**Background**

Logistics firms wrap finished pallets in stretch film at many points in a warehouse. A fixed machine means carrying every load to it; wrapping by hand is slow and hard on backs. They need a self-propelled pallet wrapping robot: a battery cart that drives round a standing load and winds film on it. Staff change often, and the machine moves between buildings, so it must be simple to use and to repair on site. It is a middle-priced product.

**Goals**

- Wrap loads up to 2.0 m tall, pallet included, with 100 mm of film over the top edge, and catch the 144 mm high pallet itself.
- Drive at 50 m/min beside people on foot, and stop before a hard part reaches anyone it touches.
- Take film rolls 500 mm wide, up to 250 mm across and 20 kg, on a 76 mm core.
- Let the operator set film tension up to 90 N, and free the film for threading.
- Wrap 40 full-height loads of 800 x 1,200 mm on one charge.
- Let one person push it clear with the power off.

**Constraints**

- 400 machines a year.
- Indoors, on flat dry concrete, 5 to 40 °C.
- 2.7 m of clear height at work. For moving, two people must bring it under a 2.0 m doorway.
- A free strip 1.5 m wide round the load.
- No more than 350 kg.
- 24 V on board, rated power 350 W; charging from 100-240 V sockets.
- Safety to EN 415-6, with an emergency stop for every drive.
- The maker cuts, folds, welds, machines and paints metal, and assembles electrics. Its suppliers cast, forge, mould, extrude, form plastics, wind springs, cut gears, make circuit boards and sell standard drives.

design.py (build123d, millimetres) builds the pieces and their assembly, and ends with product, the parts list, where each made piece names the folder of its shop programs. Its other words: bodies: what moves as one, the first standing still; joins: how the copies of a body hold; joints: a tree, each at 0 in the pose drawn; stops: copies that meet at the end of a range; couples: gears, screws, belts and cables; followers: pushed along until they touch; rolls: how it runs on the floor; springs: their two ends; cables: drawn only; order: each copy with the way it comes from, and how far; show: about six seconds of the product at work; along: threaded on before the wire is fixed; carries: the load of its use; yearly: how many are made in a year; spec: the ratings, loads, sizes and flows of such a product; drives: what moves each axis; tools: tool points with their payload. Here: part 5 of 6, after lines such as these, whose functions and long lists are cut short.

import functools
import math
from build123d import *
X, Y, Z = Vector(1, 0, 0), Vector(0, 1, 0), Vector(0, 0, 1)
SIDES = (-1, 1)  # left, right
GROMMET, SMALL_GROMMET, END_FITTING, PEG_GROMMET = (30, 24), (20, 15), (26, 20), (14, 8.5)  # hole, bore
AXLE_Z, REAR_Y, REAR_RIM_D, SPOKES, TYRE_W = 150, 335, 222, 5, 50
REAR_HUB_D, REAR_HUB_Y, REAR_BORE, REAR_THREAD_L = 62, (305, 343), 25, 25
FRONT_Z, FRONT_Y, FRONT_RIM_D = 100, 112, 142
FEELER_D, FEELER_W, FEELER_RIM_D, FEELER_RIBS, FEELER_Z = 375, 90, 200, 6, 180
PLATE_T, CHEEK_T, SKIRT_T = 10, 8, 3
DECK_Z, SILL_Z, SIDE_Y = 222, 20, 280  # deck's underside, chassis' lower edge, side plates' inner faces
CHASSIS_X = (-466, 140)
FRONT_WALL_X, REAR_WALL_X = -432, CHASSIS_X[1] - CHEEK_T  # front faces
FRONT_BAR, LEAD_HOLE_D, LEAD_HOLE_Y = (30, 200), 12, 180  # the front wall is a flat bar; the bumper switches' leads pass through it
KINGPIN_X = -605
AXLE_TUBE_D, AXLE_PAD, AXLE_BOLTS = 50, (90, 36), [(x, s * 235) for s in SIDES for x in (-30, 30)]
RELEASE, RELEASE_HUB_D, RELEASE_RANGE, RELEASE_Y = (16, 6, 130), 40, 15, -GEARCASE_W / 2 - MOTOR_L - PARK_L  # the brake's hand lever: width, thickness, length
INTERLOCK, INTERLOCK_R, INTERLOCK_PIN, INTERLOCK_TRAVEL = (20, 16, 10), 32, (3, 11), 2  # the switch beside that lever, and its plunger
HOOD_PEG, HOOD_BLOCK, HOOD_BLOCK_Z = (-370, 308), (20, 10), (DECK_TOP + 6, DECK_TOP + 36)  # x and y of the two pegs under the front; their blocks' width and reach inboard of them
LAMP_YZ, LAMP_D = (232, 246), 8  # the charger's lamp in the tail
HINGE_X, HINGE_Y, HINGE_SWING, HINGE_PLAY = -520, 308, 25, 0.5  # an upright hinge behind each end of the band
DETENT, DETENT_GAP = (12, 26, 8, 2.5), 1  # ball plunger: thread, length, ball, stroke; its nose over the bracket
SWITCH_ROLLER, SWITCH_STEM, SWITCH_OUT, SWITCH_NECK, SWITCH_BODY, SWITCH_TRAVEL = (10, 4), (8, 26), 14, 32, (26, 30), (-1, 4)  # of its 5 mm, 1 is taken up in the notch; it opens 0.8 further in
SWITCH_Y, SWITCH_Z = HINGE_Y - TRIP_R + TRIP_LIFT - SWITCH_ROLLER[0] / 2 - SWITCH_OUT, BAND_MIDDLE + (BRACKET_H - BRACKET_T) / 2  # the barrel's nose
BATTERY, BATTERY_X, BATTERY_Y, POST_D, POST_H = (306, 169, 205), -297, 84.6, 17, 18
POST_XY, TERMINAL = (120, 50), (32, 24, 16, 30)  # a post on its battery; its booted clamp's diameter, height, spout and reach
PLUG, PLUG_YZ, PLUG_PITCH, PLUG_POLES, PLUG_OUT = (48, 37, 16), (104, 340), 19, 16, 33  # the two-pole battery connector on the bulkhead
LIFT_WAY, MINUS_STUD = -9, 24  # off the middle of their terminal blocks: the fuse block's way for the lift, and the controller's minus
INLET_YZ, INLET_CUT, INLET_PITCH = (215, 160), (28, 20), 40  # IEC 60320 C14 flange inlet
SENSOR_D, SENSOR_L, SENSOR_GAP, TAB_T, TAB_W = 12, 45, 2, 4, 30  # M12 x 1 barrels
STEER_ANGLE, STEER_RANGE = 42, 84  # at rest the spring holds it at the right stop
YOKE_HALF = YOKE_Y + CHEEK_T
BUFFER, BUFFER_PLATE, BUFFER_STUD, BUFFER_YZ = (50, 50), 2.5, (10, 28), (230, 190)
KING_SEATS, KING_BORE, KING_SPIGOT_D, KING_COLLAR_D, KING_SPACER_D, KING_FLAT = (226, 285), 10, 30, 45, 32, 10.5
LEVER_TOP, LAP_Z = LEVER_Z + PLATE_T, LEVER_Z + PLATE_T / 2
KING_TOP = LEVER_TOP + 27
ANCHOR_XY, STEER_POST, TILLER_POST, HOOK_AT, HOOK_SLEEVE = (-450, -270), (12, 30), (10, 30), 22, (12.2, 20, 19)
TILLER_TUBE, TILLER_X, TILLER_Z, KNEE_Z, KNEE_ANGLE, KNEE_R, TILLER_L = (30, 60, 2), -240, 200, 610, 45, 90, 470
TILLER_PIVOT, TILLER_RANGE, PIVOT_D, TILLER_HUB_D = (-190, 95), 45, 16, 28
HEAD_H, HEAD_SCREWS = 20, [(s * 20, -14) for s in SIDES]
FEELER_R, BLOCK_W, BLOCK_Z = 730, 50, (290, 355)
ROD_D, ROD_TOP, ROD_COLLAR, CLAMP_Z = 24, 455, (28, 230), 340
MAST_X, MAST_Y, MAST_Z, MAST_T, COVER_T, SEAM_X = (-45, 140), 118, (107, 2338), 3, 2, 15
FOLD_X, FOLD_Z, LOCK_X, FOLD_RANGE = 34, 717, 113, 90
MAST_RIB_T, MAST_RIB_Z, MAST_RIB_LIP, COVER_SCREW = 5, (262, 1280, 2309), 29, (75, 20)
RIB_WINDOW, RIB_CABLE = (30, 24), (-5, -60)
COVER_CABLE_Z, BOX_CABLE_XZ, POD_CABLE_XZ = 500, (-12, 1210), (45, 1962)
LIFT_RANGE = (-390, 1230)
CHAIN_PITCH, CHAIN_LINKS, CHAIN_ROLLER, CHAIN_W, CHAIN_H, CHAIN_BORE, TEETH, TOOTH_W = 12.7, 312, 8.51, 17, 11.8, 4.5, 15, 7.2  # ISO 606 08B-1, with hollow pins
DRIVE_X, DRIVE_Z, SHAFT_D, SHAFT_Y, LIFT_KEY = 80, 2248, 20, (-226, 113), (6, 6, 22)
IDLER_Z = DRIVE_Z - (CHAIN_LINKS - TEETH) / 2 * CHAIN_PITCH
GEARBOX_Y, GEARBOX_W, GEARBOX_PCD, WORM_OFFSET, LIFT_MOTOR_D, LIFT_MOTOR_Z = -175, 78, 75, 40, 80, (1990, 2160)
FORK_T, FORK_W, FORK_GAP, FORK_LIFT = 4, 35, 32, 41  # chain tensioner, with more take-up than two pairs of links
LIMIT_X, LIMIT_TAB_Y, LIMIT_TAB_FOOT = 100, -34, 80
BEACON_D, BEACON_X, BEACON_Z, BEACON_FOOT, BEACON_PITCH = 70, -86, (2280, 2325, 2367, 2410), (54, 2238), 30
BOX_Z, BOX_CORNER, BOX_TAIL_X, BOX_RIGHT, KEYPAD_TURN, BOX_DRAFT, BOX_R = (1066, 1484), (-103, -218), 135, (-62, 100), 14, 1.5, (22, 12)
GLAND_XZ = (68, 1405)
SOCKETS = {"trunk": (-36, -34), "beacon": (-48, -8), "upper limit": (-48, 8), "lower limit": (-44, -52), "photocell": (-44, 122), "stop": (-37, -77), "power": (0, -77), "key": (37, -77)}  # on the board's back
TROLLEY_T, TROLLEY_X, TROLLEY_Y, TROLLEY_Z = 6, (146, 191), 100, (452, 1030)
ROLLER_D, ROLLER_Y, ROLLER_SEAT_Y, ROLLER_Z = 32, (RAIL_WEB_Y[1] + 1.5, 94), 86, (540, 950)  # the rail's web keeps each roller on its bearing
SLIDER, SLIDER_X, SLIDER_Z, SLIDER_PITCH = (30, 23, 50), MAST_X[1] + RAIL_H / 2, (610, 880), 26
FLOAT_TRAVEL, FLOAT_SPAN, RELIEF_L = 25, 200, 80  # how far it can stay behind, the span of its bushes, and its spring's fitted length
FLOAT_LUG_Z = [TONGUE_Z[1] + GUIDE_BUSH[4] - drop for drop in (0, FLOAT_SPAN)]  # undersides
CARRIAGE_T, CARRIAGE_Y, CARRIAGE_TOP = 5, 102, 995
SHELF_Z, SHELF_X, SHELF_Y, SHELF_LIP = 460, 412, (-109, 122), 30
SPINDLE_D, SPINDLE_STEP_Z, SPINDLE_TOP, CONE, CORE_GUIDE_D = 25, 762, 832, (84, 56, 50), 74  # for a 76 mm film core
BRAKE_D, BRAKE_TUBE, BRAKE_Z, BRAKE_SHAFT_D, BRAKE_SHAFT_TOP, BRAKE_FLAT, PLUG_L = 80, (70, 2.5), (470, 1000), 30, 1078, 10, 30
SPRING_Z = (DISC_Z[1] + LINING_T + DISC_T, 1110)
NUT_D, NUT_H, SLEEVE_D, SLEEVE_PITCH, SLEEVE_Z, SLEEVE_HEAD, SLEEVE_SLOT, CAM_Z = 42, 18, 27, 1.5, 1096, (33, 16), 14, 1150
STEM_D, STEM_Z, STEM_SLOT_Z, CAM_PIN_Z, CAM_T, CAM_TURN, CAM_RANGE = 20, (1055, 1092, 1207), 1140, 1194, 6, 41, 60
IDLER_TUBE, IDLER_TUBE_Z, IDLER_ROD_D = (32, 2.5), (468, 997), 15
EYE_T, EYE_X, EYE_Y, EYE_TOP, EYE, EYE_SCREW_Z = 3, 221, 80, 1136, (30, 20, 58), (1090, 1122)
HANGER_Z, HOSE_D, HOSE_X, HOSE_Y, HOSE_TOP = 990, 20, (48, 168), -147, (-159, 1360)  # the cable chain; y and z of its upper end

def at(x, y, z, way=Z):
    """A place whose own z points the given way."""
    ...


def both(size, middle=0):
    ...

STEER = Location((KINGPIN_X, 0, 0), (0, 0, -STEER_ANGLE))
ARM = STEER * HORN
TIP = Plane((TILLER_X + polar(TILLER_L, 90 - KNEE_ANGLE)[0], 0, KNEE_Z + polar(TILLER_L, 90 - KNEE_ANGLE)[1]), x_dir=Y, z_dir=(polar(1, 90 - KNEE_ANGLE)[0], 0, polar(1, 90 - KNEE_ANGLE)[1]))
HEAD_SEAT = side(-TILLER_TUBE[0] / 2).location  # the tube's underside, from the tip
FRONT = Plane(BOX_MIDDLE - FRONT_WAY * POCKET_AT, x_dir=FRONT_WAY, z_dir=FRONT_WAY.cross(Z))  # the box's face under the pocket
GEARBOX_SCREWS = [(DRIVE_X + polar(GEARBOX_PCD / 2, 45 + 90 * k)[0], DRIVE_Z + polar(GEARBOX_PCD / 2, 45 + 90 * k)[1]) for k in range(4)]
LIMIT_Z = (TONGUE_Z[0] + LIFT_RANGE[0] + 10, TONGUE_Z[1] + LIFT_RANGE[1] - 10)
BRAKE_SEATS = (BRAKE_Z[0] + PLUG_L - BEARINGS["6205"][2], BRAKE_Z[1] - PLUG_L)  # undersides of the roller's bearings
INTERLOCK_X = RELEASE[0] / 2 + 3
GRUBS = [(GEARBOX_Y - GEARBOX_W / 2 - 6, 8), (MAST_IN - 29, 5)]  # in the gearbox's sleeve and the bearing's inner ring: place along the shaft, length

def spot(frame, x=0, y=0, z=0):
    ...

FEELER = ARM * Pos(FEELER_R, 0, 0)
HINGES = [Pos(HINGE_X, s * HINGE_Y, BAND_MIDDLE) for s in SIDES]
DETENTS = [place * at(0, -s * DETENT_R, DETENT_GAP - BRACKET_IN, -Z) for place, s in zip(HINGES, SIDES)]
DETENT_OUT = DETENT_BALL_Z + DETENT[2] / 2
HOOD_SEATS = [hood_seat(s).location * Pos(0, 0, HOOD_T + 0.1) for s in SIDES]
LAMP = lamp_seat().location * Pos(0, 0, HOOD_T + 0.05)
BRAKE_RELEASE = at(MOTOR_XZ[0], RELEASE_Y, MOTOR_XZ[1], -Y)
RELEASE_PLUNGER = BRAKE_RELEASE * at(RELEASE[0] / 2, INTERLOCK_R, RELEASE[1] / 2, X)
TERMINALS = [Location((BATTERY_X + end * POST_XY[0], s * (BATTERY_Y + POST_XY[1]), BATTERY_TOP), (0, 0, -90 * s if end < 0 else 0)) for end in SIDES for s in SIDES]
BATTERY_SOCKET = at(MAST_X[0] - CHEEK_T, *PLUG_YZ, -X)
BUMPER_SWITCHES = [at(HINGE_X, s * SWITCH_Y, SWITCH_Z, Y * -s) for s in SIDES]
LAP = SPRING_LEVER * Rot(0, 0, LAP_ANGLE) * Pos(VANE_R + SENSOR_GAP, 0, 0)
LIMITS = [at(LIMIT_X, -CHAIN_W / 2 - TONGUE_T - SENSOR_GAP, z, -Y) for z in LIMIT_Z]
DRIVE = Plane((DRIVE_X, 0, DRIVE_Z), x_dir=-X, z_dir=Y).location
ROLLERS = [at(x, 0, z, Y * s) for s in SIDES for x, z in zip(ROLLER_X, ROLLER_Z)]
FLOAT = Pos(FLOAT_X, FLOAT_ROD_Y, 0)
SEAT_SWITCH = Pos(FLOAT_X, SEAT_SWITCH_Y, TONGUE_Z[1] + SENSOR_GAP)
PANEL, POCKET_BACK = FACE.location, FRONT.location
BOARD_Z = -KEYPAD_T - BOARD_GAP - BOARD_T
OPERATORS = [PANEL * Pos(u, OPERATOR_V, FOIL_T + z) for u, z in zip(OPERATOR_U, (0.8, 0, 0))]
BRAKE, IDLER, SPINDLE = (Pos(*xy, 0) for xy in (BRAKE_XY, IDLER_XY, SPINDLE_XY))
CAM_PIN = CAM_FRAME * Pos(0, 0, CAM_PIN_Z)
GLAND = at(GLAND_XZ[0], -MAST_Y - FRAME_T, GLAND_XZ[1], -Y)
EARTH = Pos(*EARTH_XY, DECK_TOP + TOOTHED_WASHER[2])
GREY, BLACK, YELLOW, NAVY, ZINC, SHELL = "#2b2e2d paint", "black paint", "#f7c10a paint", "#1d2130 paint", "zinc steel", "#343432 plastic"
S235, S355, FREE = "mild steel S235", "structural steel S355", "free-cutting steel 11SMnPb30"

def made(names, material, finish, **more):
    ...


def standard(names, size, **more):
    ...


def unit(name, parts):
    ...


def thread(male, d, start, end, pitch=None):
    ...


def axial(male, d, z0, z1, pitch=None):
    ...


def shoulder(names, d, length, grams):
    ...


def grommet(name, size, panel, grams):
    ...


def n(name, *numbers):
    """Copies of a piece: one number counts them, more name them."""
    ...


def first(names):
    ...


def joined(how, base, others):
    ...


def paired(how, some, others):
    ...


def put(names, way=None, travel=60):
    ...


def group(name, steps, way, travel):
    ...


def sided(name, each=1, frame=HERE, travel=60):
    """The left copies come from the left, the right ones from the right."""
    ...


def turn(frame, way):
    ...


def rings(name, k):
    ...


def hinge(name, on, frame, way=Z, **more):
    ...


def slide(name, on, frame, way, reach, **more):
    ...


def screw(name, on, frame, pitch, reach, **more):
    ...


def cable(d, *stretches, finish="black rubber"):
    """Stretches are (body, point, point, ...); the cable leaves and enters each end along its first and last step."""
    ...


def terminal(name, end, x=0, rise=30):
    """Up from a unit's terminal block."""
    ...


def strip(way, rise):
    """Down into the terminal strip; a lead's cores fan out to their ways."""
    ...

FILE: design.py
def through_wall(hand):
    """From a bumper switch's end through the front wall."""
    end = SWITCH_Y - SWITCH_NECK - SWITCH_BODY[1]
    way = [(HINGE_X, end), (HINGE_X + 2, end - 10), (HINGE_X + 22, end - 12), *[(FRONT_WALL_X + x, LEAD_HOLE_Y) for x in (-20, 0, FRONT_BAR[0], FRONT_BAR[0] + 12)]]
    return [(x, hand * y, SWITCH_Z) for x, y in way]


def into_mast(u, v):
    """From the control box through the cover's grommet, that far off its middle."""
    return [(BOX_CABLE_XZ[0] + u, -MAST_Y + y, BOX_CABLE_XZ[1] + v) for y in (-24, -8, 12)]


def board(socket, rise=25):
    return [spot(PANEL, *SOCKETS[socket], BOARD_Z - z) for z in (0, rise)]


def contact(k):
    return [spot(OPERATORS[k], 0, v, -40) for v in (19, 32)]


def post(k):
    return [spot(TERMINALS[k], TERMINAL[3] + x, 0, POST_H / 2) for x in (0, 8)]


def pole(plus, hand):
    """Out of the battery socket to the left, or out of its plug to the right."""
    return [spot(BATTERY_SOCKET, hand * (PLUG[0] / 2 + x) + PLUG_OUT * (hand > 0), PLUG_POLES * (0.5 - plus), PLUG[2] / 2) for x in (0, 18)]


TRANSAXLE = "transaxle 32:1 with differential, 24 V 300 W 2700 rpm motor and 24 V 8 N m spring brake with hand release and its interlock switch, 24 V 3 A"
GEARMOTOR = "DC motor 24 V 100 W 3150 rpm with Hall encoder and self-locking worm gear 120:1, hollow shaft 20"
pieces = {
    **made("Deck, Side plate, Front wall, Hinge lug, Switch arm, Rear wall, Left skirt, Right skirt, Skirt rib, Foot, Bulkhead, Stop pin, Anchor post, Sensor stand, Hood tab, Battery tray, Battery strap, Bumper bracket", S235, GREY),
    **made("Yoke cheek, Striker, Tiller tube, Tiller gusset, Handle loop, Feeler arm, Feeler block", S235, GREY),
    **made("Mast channel, Mast cover, Mast hatch, Bottom rib, Mast rib, Pivot pad, Pivot nut, Sensor tab, Box foot, Box back, Box frame, Chain anchor", S235, GREY),
    **made("Mast cheek, Yoke plate, Kingpin, Front axle, Tiller hub", S355, GREY), **made("Roller tube", S355, ZINC),
    **made("Spring lever, Pod bracket, Tensioner fork, Chain clamp, Tongue block, Slider shim, Idler tube", S235, ZINC),
    **made("Kingpin housing, Kingpin sleeve, Kingpin ring, Wheel spacer, Tiller pin, Feeler rod, Roller stud, Spindle, Roller plug, Roller hub, Neck housing, Idler rod, Tongue rod, Hinge pin, Fold pivot", FREE, ZINC),
    **made("Lift shaft, Brake drum", "steel C45", ZINC),
    **made("Brake shaft", "steel C45", ZINC, threads=axial(False, 12, BRAKE_SHAFT_TOP, BRAKE_SHAFT_TOP - 32)),
    **made("Brake stem", "alloy steel 42CrMo4", "blackened steel", threads=axial(True, 12, *STEM_Z[:2])),
    **made("Spring sleeve", "steel C45", "blackened steel", threads=axial(True, SLEEVE_D, SLEEVE_Z, CAM_Z - SLEEVE_HEAD[1] - 3, SLEEVE_PITCH)),
    **made("Tension nut", FREE, "blackened steel", threads=axial(False, SLEEVE_D, SPRING_Z[1], SPRING_Z[1] + NUT_H, SLEEVE_PITCH)),
    **made("Trolley, Trolley lug, Tongue, Chain hanger, Carriage plate, Carriage boss, Shelf, Pocket, Pocket back", S235, YELLOW),
    **made("Top plate, Photocell bracket, Pressure disc", S235, BLACK),
    **made("Brake lever", "steel C45", BLACK),
    **made("Keypad plate", "steel DC01", NAVY),
    **made("Hood, Hood block, Pod, Mast cap, Control box", "ABS", SHELL),
    **made("Bumper band", "PP", "black plastic"),
    **made("Rail", "aluminium 6063-T6", "aluminium"),
    **made("Slider, Trolley roller, Chain keeper, Hook sleeve, Core cone, Core guide", "acetal (POM)", "black plastic"),
    **made("Roller sleeve", "rubber NBR", "black rubber"),
    **made("Keypad foil", "PET", "#1d2130 plastic"), **made("Display lens", "acrylic", "clear"),
    **made("Relief spring, Steering spring, Tiller spring, Brake spring", "spring steel", ZINC),
    **made("Control board", "FR4", "black plastic"),
    **standard("Inlet screw", "ISO7380 M3x10"), **standard("Socket screw", "ISO7380 M3x20"), **standard("Beacon screw, Photocell screw, Pocket screw", "ISO7380 M4x10"), **standard("Head screw", "ISO7380 M4x10", finish=ZINC), **standard("Keypad screw", "ISO7380 M4x8", finish="blackened steel"),
    **standard("Wall screw", "ISO7380 M5x8", finish=ZINC), **standard("Top screw, Earth screw", "ISO7380 M5x10", finish=ZINC), **standard("Unit screw", "ISO7380 M5x12"), **standard("Tongue screw", "ISO7380 M5x40"),
    **standard("Slider screw", "ISO7380 M5x20"), **standard("Neck screw", "ISO7380 M5x25"), **standard("Guide screw, Hinge screw", "ISO7380 M8x20"),
    **standard("Cover screw, Hatch screw", "ISO7380 M5x8", finish="blackened steel"), **standard("Pod screw", "ISO7380 M5x10", finish="blackened steel"), **standard("Mast cap screw", "ISO7380 M5x12", finish="blackened steel"),
    **standard("Box screw", "ISO7380 M6x10", finish=ZINC), **standard("Carriage bolt", "ISO7380 M6x12", finish=ZINC), **standard("Idler screw, Rail screw", "ISO7380 M6x16"), **standard("Keeper screw", "ISO7380 M6x16", finish=ZINC),
    **standard("Hood screw", "ISO7380 M6x16", finish="blackened steel"), **standard("Band screw, Nose screw", "ISO7380 M6x20", finish="blackened steel"),
    **standard("Lock bolt", "ISO7380 M10x25", finish=ZINC), **standard("Bearing bolt", "ISO7380 M10x30"), **standard("Pivot screw", "ISO7380 M10x35", finish=ZINC),
    **standard("Clamp screw", "ISO4762 M4x30"), **standard("Hinge stop", "ISO4762 M6x10"), **standard("Gearbox screw", "ISO4762 M6x16"), **standard("Strap screw", "ISO4762 M8x12"), **standard("Housing screw", "ISO4762 M8x20"),
    **standard("Tension bolt", "ISO4017 M8x60"), **standard("Feeler clamp bolt", "ISO4017 M10x20"), **standard("Axle bolt", "ISO4017 M10x25"), **standard("Arm bolt", "ISO4762 M10x12"),
    **standard("End bolt", "ISO4017 M12x20"), **standard("Shelf bolt", "ISO4017 M12x30"), **standard("Fold stop", "ISO4026 M20x20"), **standard("Rod screw", "ISO4026 M8x10"), **standard("Sprocket screw", "ISO4026 M6x10"), **standard("Sleeve screw", "ISO4026 M6x8"), **standard("Ring screw", "ISO4026 M6x5"),
    **standard("Board nut", "ISO10511 M3"), **standard("Pocket nut", "ISO4032 M4"), **standard("Sensor nut", "ISO4035 M12x1"), **standard("Jam nut", "ISO4035 M8"), **standard("Stem nut", "ISO4035 M12"),
    **standard("Lever nut, Band nut, Nose nut, Rail nut", "ISO7040 M6"), **standard("Roller nut", "ISO7040 M8"), **standard("Lock nut", "ISO7040 M10"), **standard("Tiller nut", "ISO7040 M12"),
    **standard("Wheel nut", "ISO7040 M16"), **standard("Kingpin nut", "ISO10511 M20x1.5"),
    **standard("Keypad nut", "CLINCH M4"), **standard("Pod nut, Hatch nut", "CLINCH M5"), **standard("Hood nut, Box nut", "CLINCH M6"),
    **standard("End washer", "ISO7089 M12"), **standard("Wheel washer", "ISO7089 M16"), **standard("Gland", "GLAND M16", finish="grey plastic"),
    **standard("Roller clip", "DIN6799 6"), **standard("Board stud", "STUD M3x16", finish=NAVY), **standard("Pocket stud", "STUD M4x12", finish=YELLOW),
    **standard("Kingpin bearing outer, Kingpin bearing inner, Brake bearing outer, Brake bearing inner", "BEARING 6205"), **standard("Wheel bearing outer, Wheel bearing inner", "BEARING 6204"),
    **standard("Roller bearing outer, Roller bearing inner", "BEARING 608"), **standard("Idler bearing outer, Idler bearing inner", "BEARING 6001"),
    **shoulder("Lever pin", 8, STEM_D, 14), **shoulder("Tiller post", *TILLER_POST, 33), **shoulder("Steering post", *STEER_POST, 50),
    **shoulder("Idler pin", 12, FORK_GAP + 2 * FORK_T, 59), **shoulder("Tiller pivot", PIVOT_D, 2 * YOKE_HALF, 188),
    **unit("parallel key DIN 6885 A 8 x 7 x 32", {"Wheel key": ("steel C45", "steel", 13)}), **unit("parallel key DIN 6885 A 6 x 6 x 22", {"Lift key": ("steel C45", "steel", 6)}),
    **unit("washer DIN 9021 M6", {name: ("steel", "blackened steel", 2.8) for name in ("Hood washer", "Band washer")}), **unit("washer DIN 9021 M6, zinc-plated", {"Carriage washer": ("steel", ZINC, 2.8)}),
    **unit("washer DIN 9021 M8", {"Guide washer": ("steel", ZINC, 6.2)}), **unit("hardened washer DIN 6340 M12", {"Shelf washer": ("steel", "blackened steel", 32)}),
    **unit("serrated lock washer DIN 6798 A M5", {"Earth washer": ("spring steel", ZINC, 0.3)}),
    **unit("flanged plain bush 14 x 16 x 12, self-lubricating plastic, friction 0.08 to 0.18", {"Guide bush": ("pa6", "grey plastic", 1.1)}),
    **unit("sprung detent screw M12 x 26 with an 8 mm ball, 30 to 55 N", {"Detent body": ("mild steel", "blackened steel", 17.5, axial(True, DETENT[0], -DETENT[1], 0)), "Detent ball": ("hardened steel", "hardened steel", 2.1)}),
    **unit("rubber stop buffer 50 x 50 with one stud M10 x 28, 160 N/mm", {"Buffer plate": ("steel", ZINC, 55, axial(True, BUFFER_STUD[0], 0, -BUFFER_STUD[1])), "Buffer rubber": ("rubber", "black rubber", 110)}),
    **unit("wrapped bush 40 x 44 x 20, steel with a PTFE lining", {"Neck bush": ("steel", "steel", 39)}),
    **unit("ball stud 10, M6 x 12", {"Hood peg": ("steel", ZINC, 17, axial(True, 6, HOOD_BLOCK_Z[0], HOOD_BLOCK_Z[0] + 12))}),
    **unit("slotted spring pin ISO 8752 4 x 16, heavy duty", {"Lever stop": ("spring steel", "blackened steel", 1)}),
    **grommet("Deck grommet", GROMMET, PLATE_T, 6.7), **grommet("Peg grommet", PEG_GROMMET, PLATE_T, 2.2), **grommet("Sheet grommet", GROMMET, COVER_T, 4.2), **grommet("Rib grommet", GROMMET, MAST_RIB_T, 5.1), **grommet("Pod grommet", SMALL_GROMMET, MAST_T, 2.2),
    **grommet("End fitting", END_FITTING, CARRIAGE_T, 4),
    **unit("lock nut M16 x 1.5 for a cable gland, nylon", {"Gland nut": ("pa6", "grey plastic", 1.3, axial(False, 16, 0, 5, 1.5))}),
    **unit("insulated ring lug M5 for 1.5 mm2", {"Earth lug": ("copper", "tin", 0.9)}),
    **unit("round spacer M3 x 6, bore 3.2, outside 6, nylon", {"Board spacer": ("pa6", "white plastic", 0.1)}),
    **unit(TRANSAXLE, {"Transaxle": ("aluminium", "aluminium", 9500, [thread(False, 10, (x, y, DECK_Z), (x, y, DECK_Z - 22)) for x, y in AXLE_BOLTS]), "Traction motor": ("steel", BLACK, 5200), "Parking brake": ("steel", ZINC, 1700),
                       "Brake release": ("steel", ZINC, 140), "Release switch": ("pbt", "black plastic", 6), "Release plunger": ("pbt", "#b3261e plastic", 0.1),
                       "Half shaft": ("steel", "steel", 1850, axial(True, 16, REAR_HUB_Y[1] - REAR_Y - 1, REAR_HUB_Y[1] - REAR_Y + REAR_THREAD_L))}),
    **unit(GEARMOTOR, {"Lift gearbox": ("aluminium", "aluminium", 3100, [thread(False, 6, (x, -MAST_Y - MAST_T, z), (x, -MAST_Y - MAST_T - 14, z)) for x, z in GEARBOX_SCREWS]), 
                       "Gearbox sleeve": ("steel", "steel", 430, [thread(False, 6, (0, 17.5, GRUBS[0][0]), (0, 10, GRUBS[0][0]))]), "Lift motor": ("steel", BLACK, 2700)}),
    **unit("drive wheel 300 x 50, elastic rubber on an aluminium centre, bore 25 with keyway", {"Rear wheel centre": ("aluminium", "#8d8b86 paint", 1700), "Rear tyre": ("rubber", "black rubber", 1900)}),
    **unit("wheel 200 x 50, elastic rubber on an aluminium centre, seats for two 6204", {"Front wheel centre": ("aluminium", "aluminium", 850), "Front tyre": ("rubber", "black rubber", 900)}),
    **unit("pneumatic wheel 375 x 90 on a polypropylene rim, seats for two 6204", {"Feeler rim": ("pp", "black plastic", 480), "Feeler tyre": ("rubber", "black rubber", 1500)}),
    **unit("star knob 60, stud M10 x 20", {"Feeler knob": ("pa6", "black plastic", 60, axial(True, 10, 0, -20))}),
    **unit("lead-acid battery 12 V 90 Ah", {"Battery": ("pp", "grey plastic", 26500)}),
    **unit("battery post clamp for 10 mm2, in an insulating boot", {"Battery terminal": ("pvc", "black rubber", 55)}),
    **unit("self-adhesive EPDM sponge strip 40 x 10", {"Strap pad": ("foam", "black rubber", 20)}), **unit("self-adhesive EPDM sponge strip 30 x 6", {"Side pad": ("foam", "black rubber", 4)}),
    **unit("battery connector, 2 poles, 50 A, finger-safe, socket and plug", {"Battery socket": ("pc", "#b3261e plastic", 40), "Battery plug": ("pc", "#b3261e plastic", 40)}),
    **unit("brushed motor controller 24 V 70 A peak with brake output and two speed modes", {"Traction controller": ("aluminium", "aluminium", 600)}),
    **unit("brushed motor driver 24 V 15 A peak", {"Lift driver": ("aluminium", "aluminium", 280)}),
    **unit("battery charger 100-240 V in, 24 V 12 A out, fused, with drive inhibit", {"Charger": ("aluminium", "aluminium", 1500)}),
    **unit("DC contactor 80 A, coil 24 V 12 W, two auxiliary contacts 24 V 5 A, one with a varistor, covered terminals", {"Contactor": ("pa6", "black plastic", 350)}),
    **unit("fuse holder with 50 A strip fuse", {"Fuse holder": ("pa6", "black plastic", 60)}),
    **unit("covered blade fuse block, 100 A, with a minus bar and two separate feeds: one to a 15 A fuse, the other to 15 A and 3 A fuses", {"Fuse block": ("pa6", "black plastic", 90)}),
    **unit("terminal strip, 18 ways with an 18-pole socket, finger-safe, 5 A", {"Terminal strip": ("pa6", "grey plastic", 130)}),
    **unit("LED pilot lamp 8 mm, 24 V 20 mA, green, with its nut", {"Charge lamp": ("pc", "#2f9e44 plastic", 2, axial(True, LAMP_D, 0, -12, 0.75)), "Lamp nut": ("brass", "nickel", 0.6, axial(False, LAMP_D, 0, 2, 0.75))}),
    **unit("mains inlet IEC 60320 C14, flange, with insulating boot", {"Mains inlet": ("pa6", "black plastic", 12)}),
    **unit("roller plunger limit switch M12 x 1, 1 NC with positive opening, 5 mm travel, 24 V 3 A", {"Bumper switch": ("zinc", "black plastic", 70, axial(True, 12, 0, SWITCH_NECK, 1)), "Bumper plunger": ("steel", "steel", 10)}),
    **unit("inductive proximity switch M12 x 1, 24 V, 4 mm", {"Proximity switch": ("brass", "nickel", 28, axial(True, 12, 0, SENSOR_L - 6, 1))}),
    **unit("tiller switch head, forward and reverse, 24 V 3 A, for tube 60 x 30", {"Tiller head": ("pa6", "grey plastic", 55, [thread(False, 4, *[spot(HEAD_SEAT, u, v, -z) for z in (TILLER_TUBE[2], 12)]) for u, v in HEAD_SCREWS])}),
    **unit("sprocket 08B-1, 15 teeth, bore 20, keyway 6", {"Drive sprocket": ("steel C45", "steel", 341, [thread(False, 6, (0, 22.5, 14), (0, 10, 14))])}),
    **unit("idler sprocket 08B-1, 15 teeth, with ball bearing, bore 12", {"Idler sprocket": ("steel C45", "steel", 190), "Idler sprocket ring": ("steel", "steel", 50)}),
    **unit(f"roller chain 08B-1 with hollow pins, simplex, {CHAIN_LINKS} pitches", {"Lift chain": ("steel", "blackened steel", 2760)}),
    **unit("two-bolt flange bearing for shaft 20, bolts 90 apart, locked by grub screw", {"Bearing unit": ("cast iron", "green paint", 388), "Bearing unit ring": ("steel", "steel", 72, [thread(False, 6, (0, 14.1, GRUBS[1][0]), (0, 10, GRUBS[1][0]))])}),
    **unit("signal tower 70 mm, 24 V 3 W, amber lamp and horn, wall foot", {"Beacon foot": ("pc", "black plastic", 130, [thread(False, 4, (MAST_X[0], y, BEACON_FOOT[1] + 20), (MAST_X[0] - 12, y, BEACON_FOOT[1] + 20)) for y in both(BEACON_PITCH)]),
                                                                            "Beacon lens": ("pc", "#e8490f plastic", 70), "Horn": ("pc", "black plastic", 80)}),
    **unit("diffuse photocell 24 V, 2 m", {"Photocell": ("pbt", "black plastic", 45, [thread(False, 4, (EYE_X, EYE_Y, z), (EYE_X, EYE_Y + 9, z)) for z in EYE_SCREW_Z])}),
    **unit("flat bar grip 16 x 6 x 125, vinyl", {"Lever grip": ("pvc", "black rubber", 20)}),
    **unit("friction lining ring 90 x 55 x 3", {"Brake lining": ("phenolic laminate", "#3a332c plastic", 22)}),
    **unit("emergency stop legend plate, yellow, 50 x 50", {"Stop legend": ("pc", "#f2d21b plastic", 2)}),
    **unit("emergency stop button 22 mm, 40 mm head, twist release", {"Stop body": ("pa6", "black plastic", 14, axial(True, 22, 0, -16, 1.5)), "Stop head": ("pa6", "#e0392d plastic", 14)}),
    **unit("push button 22 mm, momentary, flush, lit 24 V", {"Power body": ("zinc", "chrome", 25, axial(True, 22, 0, -16, 1.5)), "Power button": ("pc", "#1f3f9e plastic", 3)}),
    **unit("key switch 22 mm, 3 positions: off, on, and start with spring return", {"Key switch body": ("pa6", "black plastic", 14, axial(True, 22, 0, -16, 1.5)), "Key barrel": ("zinc", "chrome", 24)}),
    **unit("ring nut M22 x 1.5", {"Operator nut": ("pa6", "grey plastic", 3, axial(False, 22, 0, 6, 1.5))}),
    **unit("clip-on contact block for 22 mm operators, 1 NO + 1 NC, 24 V 6 A", {"Contact block": ("pa6", "grey plastic", 30)}),
}

bodies = {
    "frame": [],
    **{f"{hand} wheel": first(f"Half shaft-{k}, Wheel key-{k}, Rear wheel centre-{k}, Rear tyre-{k}, Wheel washer-{k}, Wheel nut-{k}") for k, hand in ((1, "left"), (2, "right"))},
    "brake release": ["Brake release-1"], "release plunger": ["Release plunger-1"],
    **{f"{hand} bumper": first(f"Bumper bracket-{k}, Hinge pin-{k}, Hinge screw-{2 * k - 1}, Hinge screw-{2 * k}") + [copy for name in ("Band washer", "Band screw", "Band nut") for copy in n(name, *range(4 * k - 3, 4 * k + 1))]
       + first("Bumper band, Nose screw, Nose nut") * (k == 2) for k, hand in ((1, "left"), (2, "right"))},
    "left plunger": ["Bumper plunger-1"], "right plunger": ["Bumper plunger-2"], "left detent": ["Detent ball-1"], "right detent": ["Detent ball-2"],

    "steering": first("Kingpin, Kingpin sleeve, Kingpin ring, Spring lever, Kingpin nut, Yoke plate, Striker, Front axle, Tiller pivot, Tiller nut, Feeler arm, Feeler block, Steering post-2, Hook sleeve-2") + n("Kingpin bearing inner", 2) + n("Tiller post", 2)
    + n("Yoke cheek", 2) + n("Wheel bearing inner", 4) + n("Wheel spacer", 2) + n("End washer", 2) + n("End bolt", 2) + n("Arm bolt", 2) + n("Tiller spring", 2),
    **{f"{hand} front wheel": first(f"Front wheel centre-{k}, Front tyre-{k}") + n("Wheel bearing outer", 2 * k - 1, 2 * k) for k, hand in ((1, "left"), (2, "right"))},
    "tiller": first("Tiller tube, Tiller hub, Tiller head, Tiller pin") + n("Tiller gusset", 2) + n("Handle loop", 2) + n("Head screw", 2),
    "feeler clamp": ["Feeler clamp bolt-1"],
    "feeler height": first("Feeler rod, Feeler knob, Wheel spacer-3, End washer-3, End bolt-3") + n("Wheel bearing inner", 5, 6),
    "feeler wheel": first("Feeler rim, Feeler tyre") + n("Wheel bearing outer", 5, 6),
    "mast": first("Mast channel, Bottom rib, Mast cover, Mast hatch, Chain keeper, Pod bracket, Lift gearbox, Lift motor, Bearing unit, Tensioner fork, Tension bolt, Idler pin, Idler sprocket ring, Lift chain, Pod, Mast cap, Beacon foot, Beacon lens, Horn, "
                  "Box foot, Box back, Box frame, Control box, Pocket back, Pocket, Keypad plate, Keypad foil, Display lens, Control board, Stop legend, Stop body, Power body, Key switch body, "
                  "Chain anchor, End fitting, Gland, Gland nut, Rib grommet, Pod grommet")
    + [copy for name, count in {"Mast rib": 2, "Pivot pad": 2, "Pivot nut": 2, "Pivot screw": 2, "Sensor tab": 2, "Cover screw": 4, "Mast cap screw": 2, "Fold pivot": 2, "Rail": 2, "Rail screw": 16, "Rail nut": 16, "Gearbox screw": 4, "Bearing bolt": 2, "Lock nut": 3, "Jam nut": 2,
                                "Pod screw": 2, "Pod nut": 2, "Beacon screw": 2, "Sheet grommet": 2, "Hatch nut": 2, "Hatch screw": 2, "Keeper screw": 3, "Box screw": 3, "Box nut": 3, "Keypad nut": 6,
                                "Pocket stud": 2, "Pocket screw": 2, "Pocket nut": 4, "Keypad screw": 6, "Board stud": 8, "Board spacer": 8, "Board nut": 8, "Operator nut": 3, "Contact block": 3}.items() for copy in n(name, count)]
    + n("Proximity switch", 2, 3) + n("Sensor nut", 6, 7, 9, 10),
    "left lock": ["Lock bolt-1"], "right lock": ["Lock bolt-2"],
    "stop button": ["Stop head-1"], "power button": ["Power button-1"], "key": ["Key barrel-1"],
    "lift shaft": first("Lift shaft, Gearbox sleeve, Drive sprocket, Sprocket screw, Sleeve screw, Ring screw, Bearing unit ring") + n("Lift key", 2),
    "lower sprocket": ["Idler sprocket-1"],
    "lift": first("Tongue, Tongue block, Tongue rod, Rod screw, Chain clamp") + n("Clamp screw", 4) + n("Tongue screw", 3) + n("Guide washer", 2) + n("Guide screw", 2),
    "carriage": first("Trolley, Chain hanger, Carriage plate, Carriage boss, Shelf, Top plate, Photocell bracket, Photocell, Spindle, End washer-4, End bolt-4, Brake shaft, Brake lining, Pressure disc, Brake spring, Idler rod, "
                      "Neck housing, Neck bush, Brake stem, Stem nut, Lever pin, Lever nut, End fitting-2, Relief spring, Guide bush-5, Guide bush-6, Proximity switch-4, Sensor nut-11")
    + [copy for name, count in {"Trolley lug": 2, "Slider": 4, "Slider screw": 8, "Roller stud": 4, "Roller bearing inner": 4, "Roller clip": 4, "Roller nut": 4, "Carriage washer": 4, "Carriage bolt": 4, "Top screw": 3, "Photocell screw": 2,
                                "Slider shim": 4, "Shelf washer": 2, "Shelf bolt": 2, "Neck screw": 3, "Brake bearing inner": 2, "Idler bearing inner": 2, "Idler screw": 2}.items() for copy in n(name, count)],
    **{f"roller {k}": [f"Trolley roller-{k}", f"Roller bearing outer-{k}"] for k in range(1, 5)},
    "core cone": ["Core cone-1"], "core guide": ["Core guide-1"],
    "brake roller": first("Roller tube, Roller sleeve, Roller plug, Roller hub, Brake drum") + n("Brake bearing outer", 2),
    "film idler": ["Idler tube-1"] + n("Idler bearing outer", 2),
    "brake lever": first("Brake lever, Lever grip") + n("Lever stop", 2),
    "spring sleeve": ["Spring sleeve-1"], "film tension": ["Tension nut-1"],
}

joins = [  # welds are MIG fillets, but TIG tacks on the pocket and the box's frame. Screws in tapped holes get medium threadlocker, except those of covers, earth, chain tensioner, mast lock and feeler clamp
    *joined("weld", "Deck", first("Front wall, Rear wall, Bulkhead, Anchor post, Sensor stand, Battery tray, Stop pin") + n("Side plate", 2) + n("Mast cheek", 2) + n("Hood tab", 2)),
    *joined("weld", "Front wall", n("Side plate", 2) + n("Hinge lug", 4) + n("Switch arm", 2)), *joined("weld", "Rear wall", n("Side plate", 2)), *joined("weld", "Bulkhead", n("Mast cheek", 2)),
    *[join for k, skirt in ((1, "Left skirt"), (2, "Right skirt")) for join in joined("weld", f"Side plate-{k}", f"Foot-{k}, Hinge lug-{2 * k - 1}, Hinge lug-{2 * k}, Skirt rib-{k}, {skirt}") + joined("weld", skirt, f"Skirt rib-{k}")],
    *paired("press", n("Guide bush", 6), n("Hinge lug", 4) + n("Trolley lug", 2)),
    *joined("glue", "Battery strap", ["Strap pad-1"] + n("Side pad", 5, 6)), *joined("glue", "Battery tray", n("Side pad", 4)), *paired("clamp", n("Battery terminal", 4), 2 * n("Battery", 2)),
    *joined("glue", "Hood", n("Hood block", 2)), *joined("snap", "Deck", n("Peg grommet", 2)), *paired("snap", n("Hood peg", 2), n("Peg grommet", 2)),
    *joined("press", "Mast cover", n("Hatch nut", 2)), *joined("glue", "Keypad foil", "Keypad plate, Display lens"), *joined("press", "Neck housing", "Neck bush"),
    *paired("press", n("Hood nut", 2), n("Hood tab", 2)), *joined("press", "Mast channel", n("Box nut", 3)), *joined("press", "Pod bracket", n("Pod nut", 2)), *joined("press", "Box frame", n("Keypad nut", 6)),
    *joined("snap", "Deck", n("Deck grommet", 3)), *paired("snap", n("Sheet grommet", 2) + first("Rib grommet, Pod grommet") + n("End fitting", 2), first("Mast cover, Mast cover, Mast rib, Mast channel, Chain anchor, Chain hanger")),
    *joined("press", "Kingpin housing", n("Kingpin bearing outer", 2)),
    *joined("weld", "Yoke plate", first("Kingpin, Striker") + n("Yoke cheek", 2)), *joined("weld", "Front axle", n("Yoke cheek", 2)), *joined("weld", "Feeler arm", "Feeler block"),
    *paired("press", n("Wheel bearing outer", 6), [hub for hub in first("Front wheel centre-1, Front wheel centre-2, Feeler rim") for _ in SIDES]),
    *joined("weld", "Tiller tube", n("Tiller gusset", 2) + n("Handle loop", 2)), *joined("weld", "Tiller hub", n("Tiller gusset", 2)), *joined("press", "Tiller tube", "Tiller head"), *joined("press", "Tiller pin", n("Tiller gusset", 2)),
    *joined("weld", "Mast channel", ["Bottom rib-1"] + n("Mast rib", 2) + n("Pivot pad", 2) + n("Sensor tab", 2)), *paired("weld", n("Pivot nut", 2), n("Pivot pad", 2)),
    *joined("weld", "Box back", "Box foot, Box frame"), *joined("weld", "Chain anchor", "Box foot, Box back"), *joined("weld", "Pocket back", "Pocket"), *joined("press", "Pocket back", n("Pocket stud", 2)), *joined("press", "Keypad plate", n("Board stud", 8)),
    *paired("snap", n("Contact block", 3), first("Stop body, Power body, Key switch body")),
    *joined("weld", "Trolley", ["Chain hanger-1"] + n("Trolley lug", 2)), *joined("weld", "Carriage plate", "Shelf, Carriage boss"),
    *paired("press", n("Roller bearing outer", 4), n("Trolley roller", 4)), *paired("snap", n("Roller clip", 4), n("Roller stud", 4)),
    *joined("press", "Roller tube", "Roller plug, Roller hub"), *joined("glue", "Roller tube", "Roller sleeve"), *paired("press", n("Brake bearing outer", 2), first("Roller plug, Roller hub")),
    *joined("press", "Brake shaft", n("Brake bearing inner", 2)), *joined("glue", "Pressure disc", "Brake lining"), *joined("press", "Brake lever", n("Lever stop", 2)), *joined("glue", "Brake lever", "Lever grip"),
    *joined("press", "Idler tube", n("Idler bearing outer", 2)), *joined("press", "Idler rod", n("Idler bearing inner", 2)),
]

LOCK_OUT = 360 * 18
joints = [
    *[hinge(f"{hand} wheel", "frame", Pos(0, s * REAR_Y, AXLE_Z), -Y) for s, hand in zip(SIDES, ("left", "right"))],
    hinge("brake release", "frame", BRAKE_RELEASE, range=[0, RELEASE_RANGE], holds_by=first("Brake release, Parking brake")),
    slide("release plunger", "frame", RELEASE_PLUNGER, -Z, (0, INTERLOCK_TRAVEL)),
    *[hinge(f"{hand} bumper", "frame", place, Z * -s, range=[-HINGE_SWING, HINGE_SWING]) for place, s, hand in zip(HINGES, SIDES, ("left", "right"))],
    *[slide(f"{hand} plunger", "frame", place, Z, SWITCH_TRAVEL) for place, hand in zip(BUMPER_SWITCHES, ("left", "right"))],
    *[slide(f"{hand} detent", "frame", place, -Z, (DETENT_OUT - DETENT[3], DETENT_OUT)) for place, hand in zip(DETENTS, ("left", "right"))],
    hinge("steering", "frame", Pos(KINGPIN_X, 0, KING_SEATS[0]), range=[0, STEER_RANGE], holds_by="load"),
    *[hinge(f"{hand} front wheel", "steering", STEER * Pos(0, s * FRONT_Y, FRONT_Z), -Y) for s, hand in zip(SIDES, ("left", "right"))],
    hinge("tiller", "steering", STEER * Pos(TILLER_PIVOT[0], 0, TILLER_PIVOT[1]), -Y, range=[0, TILLER_RANGE], holds_by="hand"),
    screw("feeler clamp", "steering", FEELER * at(BLOCK_W / 2, 0, CLAMP_Z, X), 1.5, (0, 720)),
    slide("feeler height", "steering", FEELER * Pos(0, 0, CLAMP_Z), Z, (BLOCK_Z[1] - ROD_TOP, BLOCK_Z[0] - ROD_COLLAR[1]), after={"feeler clamp": 360}, holds_by=first("Feeler clamp bolt, Feeler rod")),
    hinge("feeler wheel", "feeler height", FEELER * Pos(0, 0, FEELER_Z)),
    hinge("mast", "frame", Pos(FOLD_X, 0, FOLD_Z), -Y, range=[0, FOLD_RANGE], after={"left lock": LOCK_OUT, "right lock": LOCK_OUT, "tiller": TILLER_RANGE}, holds_by=["Lock bolt-1", "Mast cheek-1"]),  # it is lowered with a hoist or by two people, onto its stops, where the lock bolts go back into the pads' lower holes; only the upright lock is listed
    *[screw(f"{hand} lock", "mast", at(LOCK_X, s * MAST_Y, FOLD_Z, Y * s), 1.5, (0, LOCK_OUT), comes_out=True) for s, hand in zip(SIDES, ("left", "right"))],
    slide("stop button", "mast", OPERATORS[0], -Z, (0, 5)), slide("power button", "mast", OPERATORS[1], -Z, (0, 4)), hinge("key", "mast", OPERATORS[2], range=[-45, 45]),
    slide("lift", "mast", Pos(SLIDER_X, 0, sum(SLIDER_Z) / 2), Z, LIFT_RANGE),
    slide("carriage", "lift", FLOAT * Pos(0, 0, sum(FLOAT_LUG_Z) / 2), Z, (0, FLOAT_TRAVEL)),
    hinge("lift shaft", "mast", Pos(DRIVE_X, 0, DRIVE_Z), -Y), hinge("lower sprocket", "mast", Pos(DRIVE_X, 0, IDLER_Z), -Y),
    *[hinge(f"roller {k + 1}", "carriage", place * Pos(0, 0, ROLLER_SEAT_Y)) for k, place in enumerate(ROLLERS)],
    hinge("core cone", "carriage", SPINDLE * Pos(0, 0, SHELF_Z + 20), lifts_off=True), hinge("core guide", "carriage", SPINDLE * Pos(0, 0, SPINDLE_STEP_Z + 20)),
    hinge("brake roller", "carriage", BRAKE * Pos(0, 0, BRAKE_SEATS[0])), hinge("film idler", "carriage", IDLER * Pos(0, 0, IDLER_TUBE_Z[0])),
    hinge("brake lever", "carriage", CAM_PIN, -Y, range=[0, CAM_RANGE], holds_by=first("Brake lever, Spring sleeve")),
    slide("spring sleeve", "carriage", BRAKE * Pos(0, 0, SPRING_Z[1]), Z, (-3, 13)),
    screw("film tension", "spring sleeve", BRAKE * Pos(0, 0, SPRING_Z[1]), SLEEVE_PITCH, (-2 * 360, 4 * 360)),
]

# Rails and leads
#   24 V from two 12 V 90 Ah batteries in series, through the battery plug, which isolates everything, and the 50 A fuse to the contactor (10 mm2).
#   24 V drives, behind the contactor: traction controller (70 A peak) to the 300 W motor (16 A, 50 A peak);
#     from the contactor's load stud by 6 mm2 to the fuse block's switched feed, and through its first 15 A fuse and 2.5 mm2, the lift driver (15 A peak) to the 100 W motor (5.5 A).
#     That feed is the lift driver's only plus: once the contactor drops, the battery is off both drives whatever the board sends, and the worm holds the carriage.
#   The fuse block's other feed, 6 mm2 from the 50 A fuse, is unswitched and serves only charger and logic. Its minus bar returns by 6 mm2 to the battery lead's stud on the controller.
#   The brake (1.05 A) is fed from the controller through the contactor's second auxiliary contact, which breaks its lead when the contactor drops:
#     it bites within 50 ms, whatever the coasting motor feeds back into the controller.
#   The controller's first mode limits the speed to 50 m/min, from which the machine stops within its bumper on the straight; the switch that slows it to 40 for corners is still missing. Its second, up to 80 m/min, is for a fenced lane only:
#     a wire link on the controller, under the screwed-on hood, frees it, and the machine is delivered without that link.
#   The charger (100-240 V from the inlet, whose earth pin is bonded to bare deck) gives 12 A through the second 15 A fuse and 2.5 mm2, lights its lamp and inhibits driving.
#   24 V logic, 2 A, ahead of the contactor: from the block's 3 A fuse by strip and trunk (18 x 0.5 mm2) to the board, which makes 5 V 0.3 A.
#     It passes the key switch and the board's power relay: with the key off, or once the board has shut down on a low battery, nothing draws current.
#   Contactor coil (0.5 A): stop button, both bumper switches, the board's self-holding ready relay, the brake's release switch and a board output in series. Each cuts traction and lift and lets the brake close,
#     and the relay stays out until the blue button is pressed; the board then waits for a new start. The contactor's first auxiliary contact tells it of a welded pole.
#     While it is held, the tiller's reverse button feeds the coil past the bumper switches, but not past the stop button or the release switch, to back off.
#     With the brake released by hand the contactor can't pull in, and the board sounds the horn.
#   Board inputs: ready relay, battery voltage, both limit switches, seat switch; by strip and trunk, lap switch, tiller buttons, lift encoder, charger and contactor.
#     Once the carriage leaves its seat on the tongue, or that lead breaks, a gate on the board turns the lift's direction to up, without the processor, which then ends the cycle.
#   Board outputs: beacon, horn and key lamps; by trunk and strip, speed and direction for controller and driver.
#   Leads are tied beside each grommet; the ties are left out
ENTRY_Y, RISER_X = RIB_CABLE[1], RIB_CABLE[0]
HOSE = [("mast", *[(HOSE_X[0], HOSE_TOP[0], HOSE_TOP[1] + z) for z in (12, -30)], (HOSE_X[0], HOSE_Y - 6, BOX_Z[0] - 20)),
        ("carriage", (HOSE_X[0] + 4, HOSE_Y, 630), (sum(HOSE_X) / 2, HOSE_Y, 565), (HOSE_X[1], HOSE_Y, 630), (HOSE_X[1], HOSE_Y, HANGER_Z + 12))]
RED = "red rubber"
cables = [
    cable(8, ("frame", *post(0), *post(1)[::-1])),
    cable(8, ("frame", *post(3), (-112, 152, 432), (-84, 192, 392), (-66, 200, 360), *pole(1, 1)[::-1]), finish=RED),
    cable(8, ("frame", *post(2), (-122, -112, 440), (-122, -60, 420), (-122, 120, 402), (-104, 198, 368), (-72, 210, 338), *pole(0, 1)[::-1])),
    cable(8, ("frame", *pole(1, -1), (-80, 38, 346), (-110, 48, 318), *terminal("fuse", -1)[::-1]), finish=RED),
    cable(8, ("frame", *terminal("fuse", 1, -5, 60), (-121, 62, 356), (-112, 24, 350), *terminal("contactor", 1, -8, 22)[::-1]), finish=RED),
    cable(8, ("frame", *terminal("contactor", -1, rise=15), (-98, -45, 338), *terminal("controller", 1)[::-1]), finish=RED),
    cable(8, ("frame", *pole(0, -1), (-61, -30, 332), (-68, -62, 328), *terminal("controller", 1, MINUS_STUD, 24)[::-1])),
    cable(6, ("frame", *terminal("fuse", 1, 6, 18), (-112, 114, 302), *terminal("branches", -1, 8, 18)[::-1]), finish=RED),  # unswitched plus, for charger and logic only
    cable(6, ("frame", terminal("contactor", -1)[0], (-109, -11, 313), (-118, 1, 321), (-132, 40, 327), (-133, 104, 325), (-128, 133, 308),
              *terminal("branches", -1, LIFT_WAY, 15)[::-1]), finish=RED),  # switched plus for the lift: a second lug on the contactor's load stud
    cable(6, ("frame", terminal("controller", 1, MINUS_STUD)[0], (-76, -56, 301), (-75, -24, 309), (-84, 11, 324), (-98, 60, 322), (-111, 110, 321), (-116, 134, 304),
              *terminal("branches", -1, rise=15)[::-1])),  # to the minus bar: a second lug on the controller's minus stud
    cable(8, ("frame", *terminal("branches", 1, LIFT_WAY, 45), (-134, 148, 346), (-135, 60, 348), (-135, -175, 348), (-165, -218, 334), *terminal("driver", -1, 15, 24)[::-1])),  # lift driver's supply
    cable(8, ("frame", *terminal("charger", -1, -20, 15), (-110, 204, 326), *terminal("branches", 1, 0, 34)[::-1])),  # charge
    cable(5, ("frame", *terminal("branches", 1, 9, 15), (-97, 168, 298), *strip(8, 15))),  # logic
    cable(9, ("frame", *terminal("controller", -1, 4, 15), (-94, -208, 322), (-94, -233, 295), (-94, -233, 225), (-100, -205, 203), (-125, -150, 205), (-135, -120, 188))),  # traction motor
    cable(4, ("frame", *terminal("controller", 1, -11, 18), (-110, -48, 312), *terminal("contactor", -1, -13, 10)[::-1])),  # brake output, to the auxiliary contact
    cable(4, ("frame", *terminal("contactor", -1, 9, 12), (-90, -50, 350), (-88, -150, 345), (-82, -215, 322), (-86, -239, 290), (-86, -239, 218), (-110, -238, 205), (-135, -232, 189))),  # parking brake
    cable(3, ("frame", *terminal("contactor", -1, 16, 12), (-83, -50, 354), (-82, -150, 351), (-78, -222, 328), (-93, -243, 290), (-93, -243, 216), (-84, -254, 192),
              *[spot(BRAKE_RELEASE, INTERLOCK_X + INTERLOCK[0] + x, INTERLOCK_R, INTERLOCK[2] / 2) for x in (12, 0)])),  # release switch, in the coil's lead
    cable(6, ("frame", *terminal("driver", -1, 28, 18), (-170, -200, 312), (-128, -172, 308), (-128, -110, 304), (-127, 18, 298), (-104, 42, 284), (-98, 72, 292), *strip(1, 16))),  # lift signals and encoder
    cable(5, ("frame", *terminal("contactor", 1, 12, 10), (-86, 34, 316), (-85, 66, 300), *strip(0, 15))),  # coil and first auxiliary contact
    cable(5, ("frame", *terminal("controller", 1, 12, 15), (-72, -48, 312), (-68, 40, 308), *strip(9, 18))),  # traction signals
    cable(4, ("frame", *terminal("charger", -1, -6, 12), (-92, 220, 316), (-94, 176, 312), *strip(7, 24))),  # drive inhibit
    cable(3, ("frame", *[spot(LAMP, 0, 0, z) for z in (-18, -34)], (40, 240, 285), (-60, 272, 322), *terminal("charger", -1, 30, 15)[::-1])),  # charge lamp; it unplugs to take the hood off
    cable(7, ("frame", (CHASSIS_X[1] - 22, *INLET_YZ), (95, 210, 175), (93, 202, 215), (93, 202, 245), (30, 205, 300), (-60, 255, 335), *terminal("charger", -1, 20, 20)[::-1])),  # mains, with the charger's earth
    cable(3, ("frame", (CHASSIS_X[1] - 22, INLET_YZ[0] - 6, INLET_YZ[1] + 4), (104, 200, 180), (100, 195, 215), (100, 195, 242), (96, 175, 250), spot(EARTH, 32, 0, 3), spot(EARTH, 17.8, 0, 2.5)), finish="#9bbb2f rubber"),  # the frame's earth, green and yellow
    cable(4, ("frame", *through_wall(-1), (-362, -140, 150), (-360, 170, 160), (-375, 232, 195), (-375, 235, 212), (-375, 235, 248), (-335, 196, 298), (-165, 193, 298), (-138, 180, 298), (-100, 160, 312), *strip(15, 26))),  # left bumper switch
    cable(4, ("frame", *through_wall(1), (-376, 200, 152), (-385, 232, 190), (-385, 235, 212), (-385, 235, 245), (-340, 192, 292), (-165, 188, 292), (-140, 175, 292), (-124, 159, 296), (-100, 148, 304), *strip(6, 20))),  # right bumper switch
    cable(4, ("frame", *[spot(LAP, SENSOR_L + x, 0, LAP_Z) for x in (0, 14)], (-642, 160, 308), (-560, 186, 312), (-440, 186, 306), (-165, 186, 302), (-140, 174, 302), (-124, 155, 308), (-100, 138, 314), *strip(5, 28))),  # lap switch
    cable(5, ("tiller", spot(STEER * TIP.location, 0, 0, -25), spot(STEER * TIP.location, 0, 0, -TILLER_L + 45), *[spot(STEER, TILLER_X, 0, z) for z in (KNEE_Z - 45, KNEE_Z - 90, TILLER_Z + 30, TILLER_Z - 5)], spot(STEER, -215, 0, 172)),
          ("steering", spot(STEER, -140, 0, 160), spot(STEER, -40, 0, 145), *[(KINGPIN_X, 0, z) for z in (175, 195, KING_TOP, KING_TOP + 20)]),
          ("frame", (-570, 40, 400), (-490, 160, 380), (-440, 182, 380), (-150, 182, 374), (-102, 134, 345), *strip(4, 40))),  # tiller buttons
    cable(11, ("frame", *terminal("strip", 1, rise=60), (-84, 150, 382), (-84, 70, 400), (-84, -180, 400), (-84, -222, 435), (-84, -180, 470), (-92, -100, 485)),  # trunk, with a loop that lets the mast fold
          ("mast", (-60, ENTRY_Y - 4.5, COVER_CABLE_Z), (-35, ENTRY_Y - 4.5, COVER_CABLE_Z), (RISER_X, ENTRY_Y - 10, 560), (RISER_X, -70, 1130), (-9, -78, 1188), *into_mast(0, -3)[::-1], (-8, -178, 1228), *board("trunk")[::-1])),
    cable(8, ("frame", *terminal("driver", -1, -12, 15), (-140, -240, 345), (-72, -190, 368), (-66, -120, 370), (-66, 100, 378), (-66, 140, 415), (-68, 100, 452), (-90, -15, 488)),  # lift motor and encoder, with the same loop
          ("mast", (-60, ENTRY_Y + 5.5, COVER_CABLE_Z), (-35, ENTRY_Y + 5.5, COVER_CABLE_Z), *[(RISER_X, ENTRY_Y + 6, z) for z in (560, 620, 1280, 1820, 1880)], (36, -78, 1952), *[(POD_CABLE_XZ[0], y, POD_CABLE_XZ[1]) for y in (-108, -128)],
           (42, -158, 1968), (DRIVE_X - WORM_OFFSET, GEARBOX_Y, LIFT_MOTOR_Z[0]))),
    cable(5, ("mast", *board("beacon"), (-20, -170, 1240), *into_mast(-5.5, 5.5), (-14, -80, 1226), *[(RISER_X - 3, ENTRY_Y - 6, z) for z in (1265, 1300, 2180)], (-12, -15, 2245), (MAST_X[0], 0, BEACON_FOOT[1] + 20))),  # beacon and horn
    cable(4, ("mast", *board("upper limit"), (-15, -170, 1252), *into_mast(0, 8), (-6, -80, 1234), *[(RISER_X + 7, ENTRY_Y, z) for z in (1265, 1300, 2080)], (74, -85, 2165), (LIMIT_X, -80, LIMIT_Z[1]), spot(LIMITS[1], 0, 0, SENSOR_L))),
    cable(4, ("mast", *board("lower limit"), (-6, -170, 1212), *into_mast(8, -2), (14, -90, 1196), (58, -88, 1130), (70, -80, 600), (LIMIT_X, -82, LIMIT_Z[0] + 4), spot(LIMITS[0], 0, 0, SENSOR_L))),
    *[cable(4, ("mast", *contact(k), spot(PANEL, SOCKETS[socket][0], -88, -39), *board(socket, 16)[::-1])) for k, socket in enumerate(("stop", "power", "key"))],
    cable(3, ("mast", spot(OPERATORS[1], 0, 11, -12), spot(OPERATORS[1], 0, 26, -13), spot(PANEL, 4, -96, -30), *board("power", 16)[::-1])),  # the power button's lamp
    cable(5, ("mast", *board("photocell"), (-12, -180, 1360), (-7, -166, 1245), *into_mast(5.5, 5.5), (-3, -80, 1224), *[(RISER_X + 3, ENTRY_Y - 6, z) for z in (1265, 1300)], (50, -78, 1390),
              *[spot(GLAND, 0, 0, z) for z in (-20, 0, 28)], (HOSE_X[0] + 8, HOSE_TOP[0] - 2, GLAND_XZ[1] - 8), *HOSE[0][1:]),
          (*HOSE[1], (174, -138, 1020), (205, -105, 1016), (208, 30, 1016), (204, 80, 1035), (EYE_X, EYE_Y + 10, 1060), (EYE_X, EYE_Y + 10, EYE_TOP - EYE[2]))),
    cable(4, ("carriage", *[spot(SEAT_SWITCH, 0, 0, SENSOR_L + z) for z in (0, 20)], (170, 0, TROLLEY_Z[1] - 10), (178, 22, TROLLEY_Z[1] + 10), (196, 62, TROLLEY_Z[1] + 14), (198, EYE_Y + 7, TROLLEY_Z[1] + 20),
              *[(EYE_X - 7, EYE_Y + 10, EYE_TOP - EYE[2] - z) for z in (20, 0)])),  # seat switch
    cable(HOSE_D, *HOSE, finish="black plastic"),
]

OUT, FORWARD, OUTWARD = turn(PANEL, Z), turn(STEER, -X), turn(FRONT.location, Z)
order = [
    put("Deck"), put("Front wall", -Z), put("Rear wall", -Z), put(n("Side plate", 2), -Z), put(n("Hinge lug", 4), -X), put(n("Switch arm", 2), -X), put(n("Foot", 2), -Z), *sided("Skirt rib"), put("Left skirt", -Y), put("Right skirt", Y),
    put("Stop pin", -Z), put(n("Mast cheek", 2), Z), put("Bulkhead", Z), put("Anchor post, Sensor stand", Z), put("Battery tray", Z),
    *[step for k, place in enumerate(HOOD_SEATS, 1) for step in group(f"hood tab {k}", [put(f"Hood tab-{k}"), put(f"Hood nut-{k}", -turn(place, Z), 15)], Z, 60)],
    put(n("Deck grommet", 3) + n("Peg grommet", 2), Z, 20), put("Earth washer", Z, 20), put("Earth lug", Z, 20), put("Earth screw", Z, 20), put("Wall screw", X, 20),
    put("Buffer plate, Buffer rubber", -X), put(n("Guide bush", 1, 3), -Z, 20), put(n("Guide bush", 2, 4), Z, 20),
    put(n("Hinge pin", 2), Z, 130), put(n("Bumper bracket", 2), -X, 120), put(n("Hinge screw", 1, 3), -Z, 30), put(n("Hinge screw", 2, 4), Z, 30), put(n("Hinge stop", 2), Z, 20),
    *[step for k, s in ((1, -1), (2, 1)) for step in (
        {"put": first(f"Detent body-{k}, Detent ball-{k}"), "path": [[0, 0, 30], [-150, 0, 0]]},
        {"group": f"bumper switch {k}", "steps": [put(f"Bumper switch-{k}, Bumper plunger-{k}"), put(f"Sensor nut-{k}", Y * s, 50)]},
        put(f"Sensor nut-{k + 2}", Z, 30), put([f"@bumper switch {k}"], Y * -s))],
    put("Transaxle, Traction motor, Parking brake, Brake release, Release switch, Release plunger, Half shaft-1, Half shaft-2", -Z, 250), put(n("Axle bolt", 4), Z), put(n("Wheel key", 2), X, 15),
    *[put(f"Rear wheel centre-{k}, Rear tyre-{k}", Y * s, 100) for k, s in ((1, -1), (2, 1))], *sided("Wheel washer"), *sided("Wheel nut"),
    put("Mains inlet", X), put(n("Inlet screw", 2), X),
    put("Kingpin housing", Z), put(n("Housing screw", 4), Z, 90), put(rings("Kingpin bearing", 1), -Z),
    {"group": "yoke", "steps": [put("Yoke plate"), put("Kingpin", Z), put("Striker", -Z), *sided("Yoke cheek", frame=STEER), put("Front axle", turn(STEER, Y), 200), *sided("Tiller post", frame=STEER),
                    *[step for k, s in ((1, -1), (2, 1)) for step in group(f"front wheel {k}", [put(f"Front wheel centre-{k}, Front tyre-{k}"), put(rings("Wheel bearing", 2 * k - 1), turn(STEER, Y * -s)),
                                                                                      put(f"Wheel spacer-{k}", turn(STEER, Y * s)), put(rings("Wheel bearing", 2 * k), turn(STEER, Y * s))], turn(STEER, Y * s), 80)],
                    *sided("End washer", frame=STEER), *sided("End bolt", frame=STEER)]},
    {**put(["@yoke"], -Z, 150), "turn": {"at": [KINGPIN_X, 0, 0], "axis": [0, 0, 1], "angle": STEER_ANGLE}},  # it goes up pointing straight ahead, and then swings onto its buffer
    put("Kingpin sleeve", Z, 100), put(rings("Kingpin bearing", 2), Z), put("Kingpin ring", Z), put("Spring lever", Z), put("Kingpin nut", Z), put(n("Hook sleeve", 2), Z), put(n("Steering post", 2), Z),
    put("Steering spring", Z), put("Sensor nut-8", Z), put("Proximity switch", turn(LAP, X)), put("Sensor nut-5", turn(LAP, X)),
    *group("feeler", [put("Feeler arm"), put("Feeler block", turn(ARM, X)), put("Feeler rod", -Z, 200), put("Feeler knob", Z), put("Feeler clamp bolt", turn(ARM, X)),
                      *group("feeler wheel", [put("Feeler rim, Feeler tyre"), put(rings("Wheel bearing", 5), Z), put("Wheel spacer-3", -Z), put(rings("Wheel bearing", 6), -Z)], -Z, 100), put("End washer-3", -Z), put("End bolt-3", -Z)], turn(ARM, X), 200),
    put(n("Arm bolt", 2), Z),
    put("Traction controller, Lift driver, Charger, Contactor, Fuse holder, Fuse block, Terminal strip", Z), put(n("Unit screw", 14), Z), put("Battery socket, Battery plug", -X), put(n("Socket screw", 2), -X),
    put(n("Side pad", 4), Z), put("Battery-1", Z, 100), put("Battery-2", Z, 100),
    *group("strap", [put("Battery strap"), put("Strap pad", X), put(n("Side pad", 5, 6), X)], Z, 250), put(n("Strap screw", 2), Z), put(n("Battery terminal", 4), Z, 30),
    *group("mast", [
        put("Mast channel"), put(n("Box nut", 3), Y, 15), put(["Bottom rib-1"] + n("Mast rib", 2), -X, 200), put(n("Pivot pad", 2) + n("Sensor tab", 2), -X, 150), put(n("Pivot nut", 2), -X),
        put("Pod grommet", Y, 15), put("Rib grommet", Z, 20), put(n("Rail", 2), X), put(n("Rail screw", 16), X), put(n("Rail nut", 16), -X, 20),
        *group("trolley", [put("Trolley"), put("Chain hanger", -Y), put(n("Trolley lug", 2), -X), put("End fitting-2", Z, 20), put("Guide bush-5", -Z, 20), put("Guide bush-6", Z, 20),
                           put("Tongue block", -X), put("Tongue rod", Z, 330), put("Rod screw", Y, 20), put("Relief spring", -Z, 100), put("Guide washer-1", -Z, 20), put("Guide screw-1", -Z, 30), put("Guide washer-2", Z, 20), put("Guide screw-2", Z, 30),
                           put("Proximity switch-4", Z), put("Sensor nut-11", Z), put(n("Slider shim", 4), -X), put(n("Slider", 4), -X), *sided("Slider screw", 4),
                           *[step for k, place in enumerate(ROLLERS, 1) for step in (
                               *group(f"roller {k}", [put([f"Roller stud-{k}"]), put(rings("Roller bearing", k), -turn(place, Z)), put([f"Roller clip-{k}"], -turn(place, X), 20), put([f"Trolley roller-{k}"], -turn(place, Z))], -turn(place, Z), 40),
                               put([f"Roller nut-{k}"], turn(place, Z)))]], -Z, 1000),
        put("Tongue", -X, 200), put(n("Tongue screw", 3), X), put("Chain keeper", -X, 200), put(n("Keeper screw", 3), X),
        *group("lift shaft", [put("Lift shaft"), put(n("Lift key", 2), -X, 15), put("Drive sprocket", Y, 130), put("Sprocket screw", turn(DRIVE, Y), 20), put("Bearing unit, Bearing unit ring", Y), put("Ring screw", turn(DRIVE, Y), 20)], -X, 150),
        put(n("Bearing bolt", 2), Y), put(n("Lock nut", 2), -Y, 25),
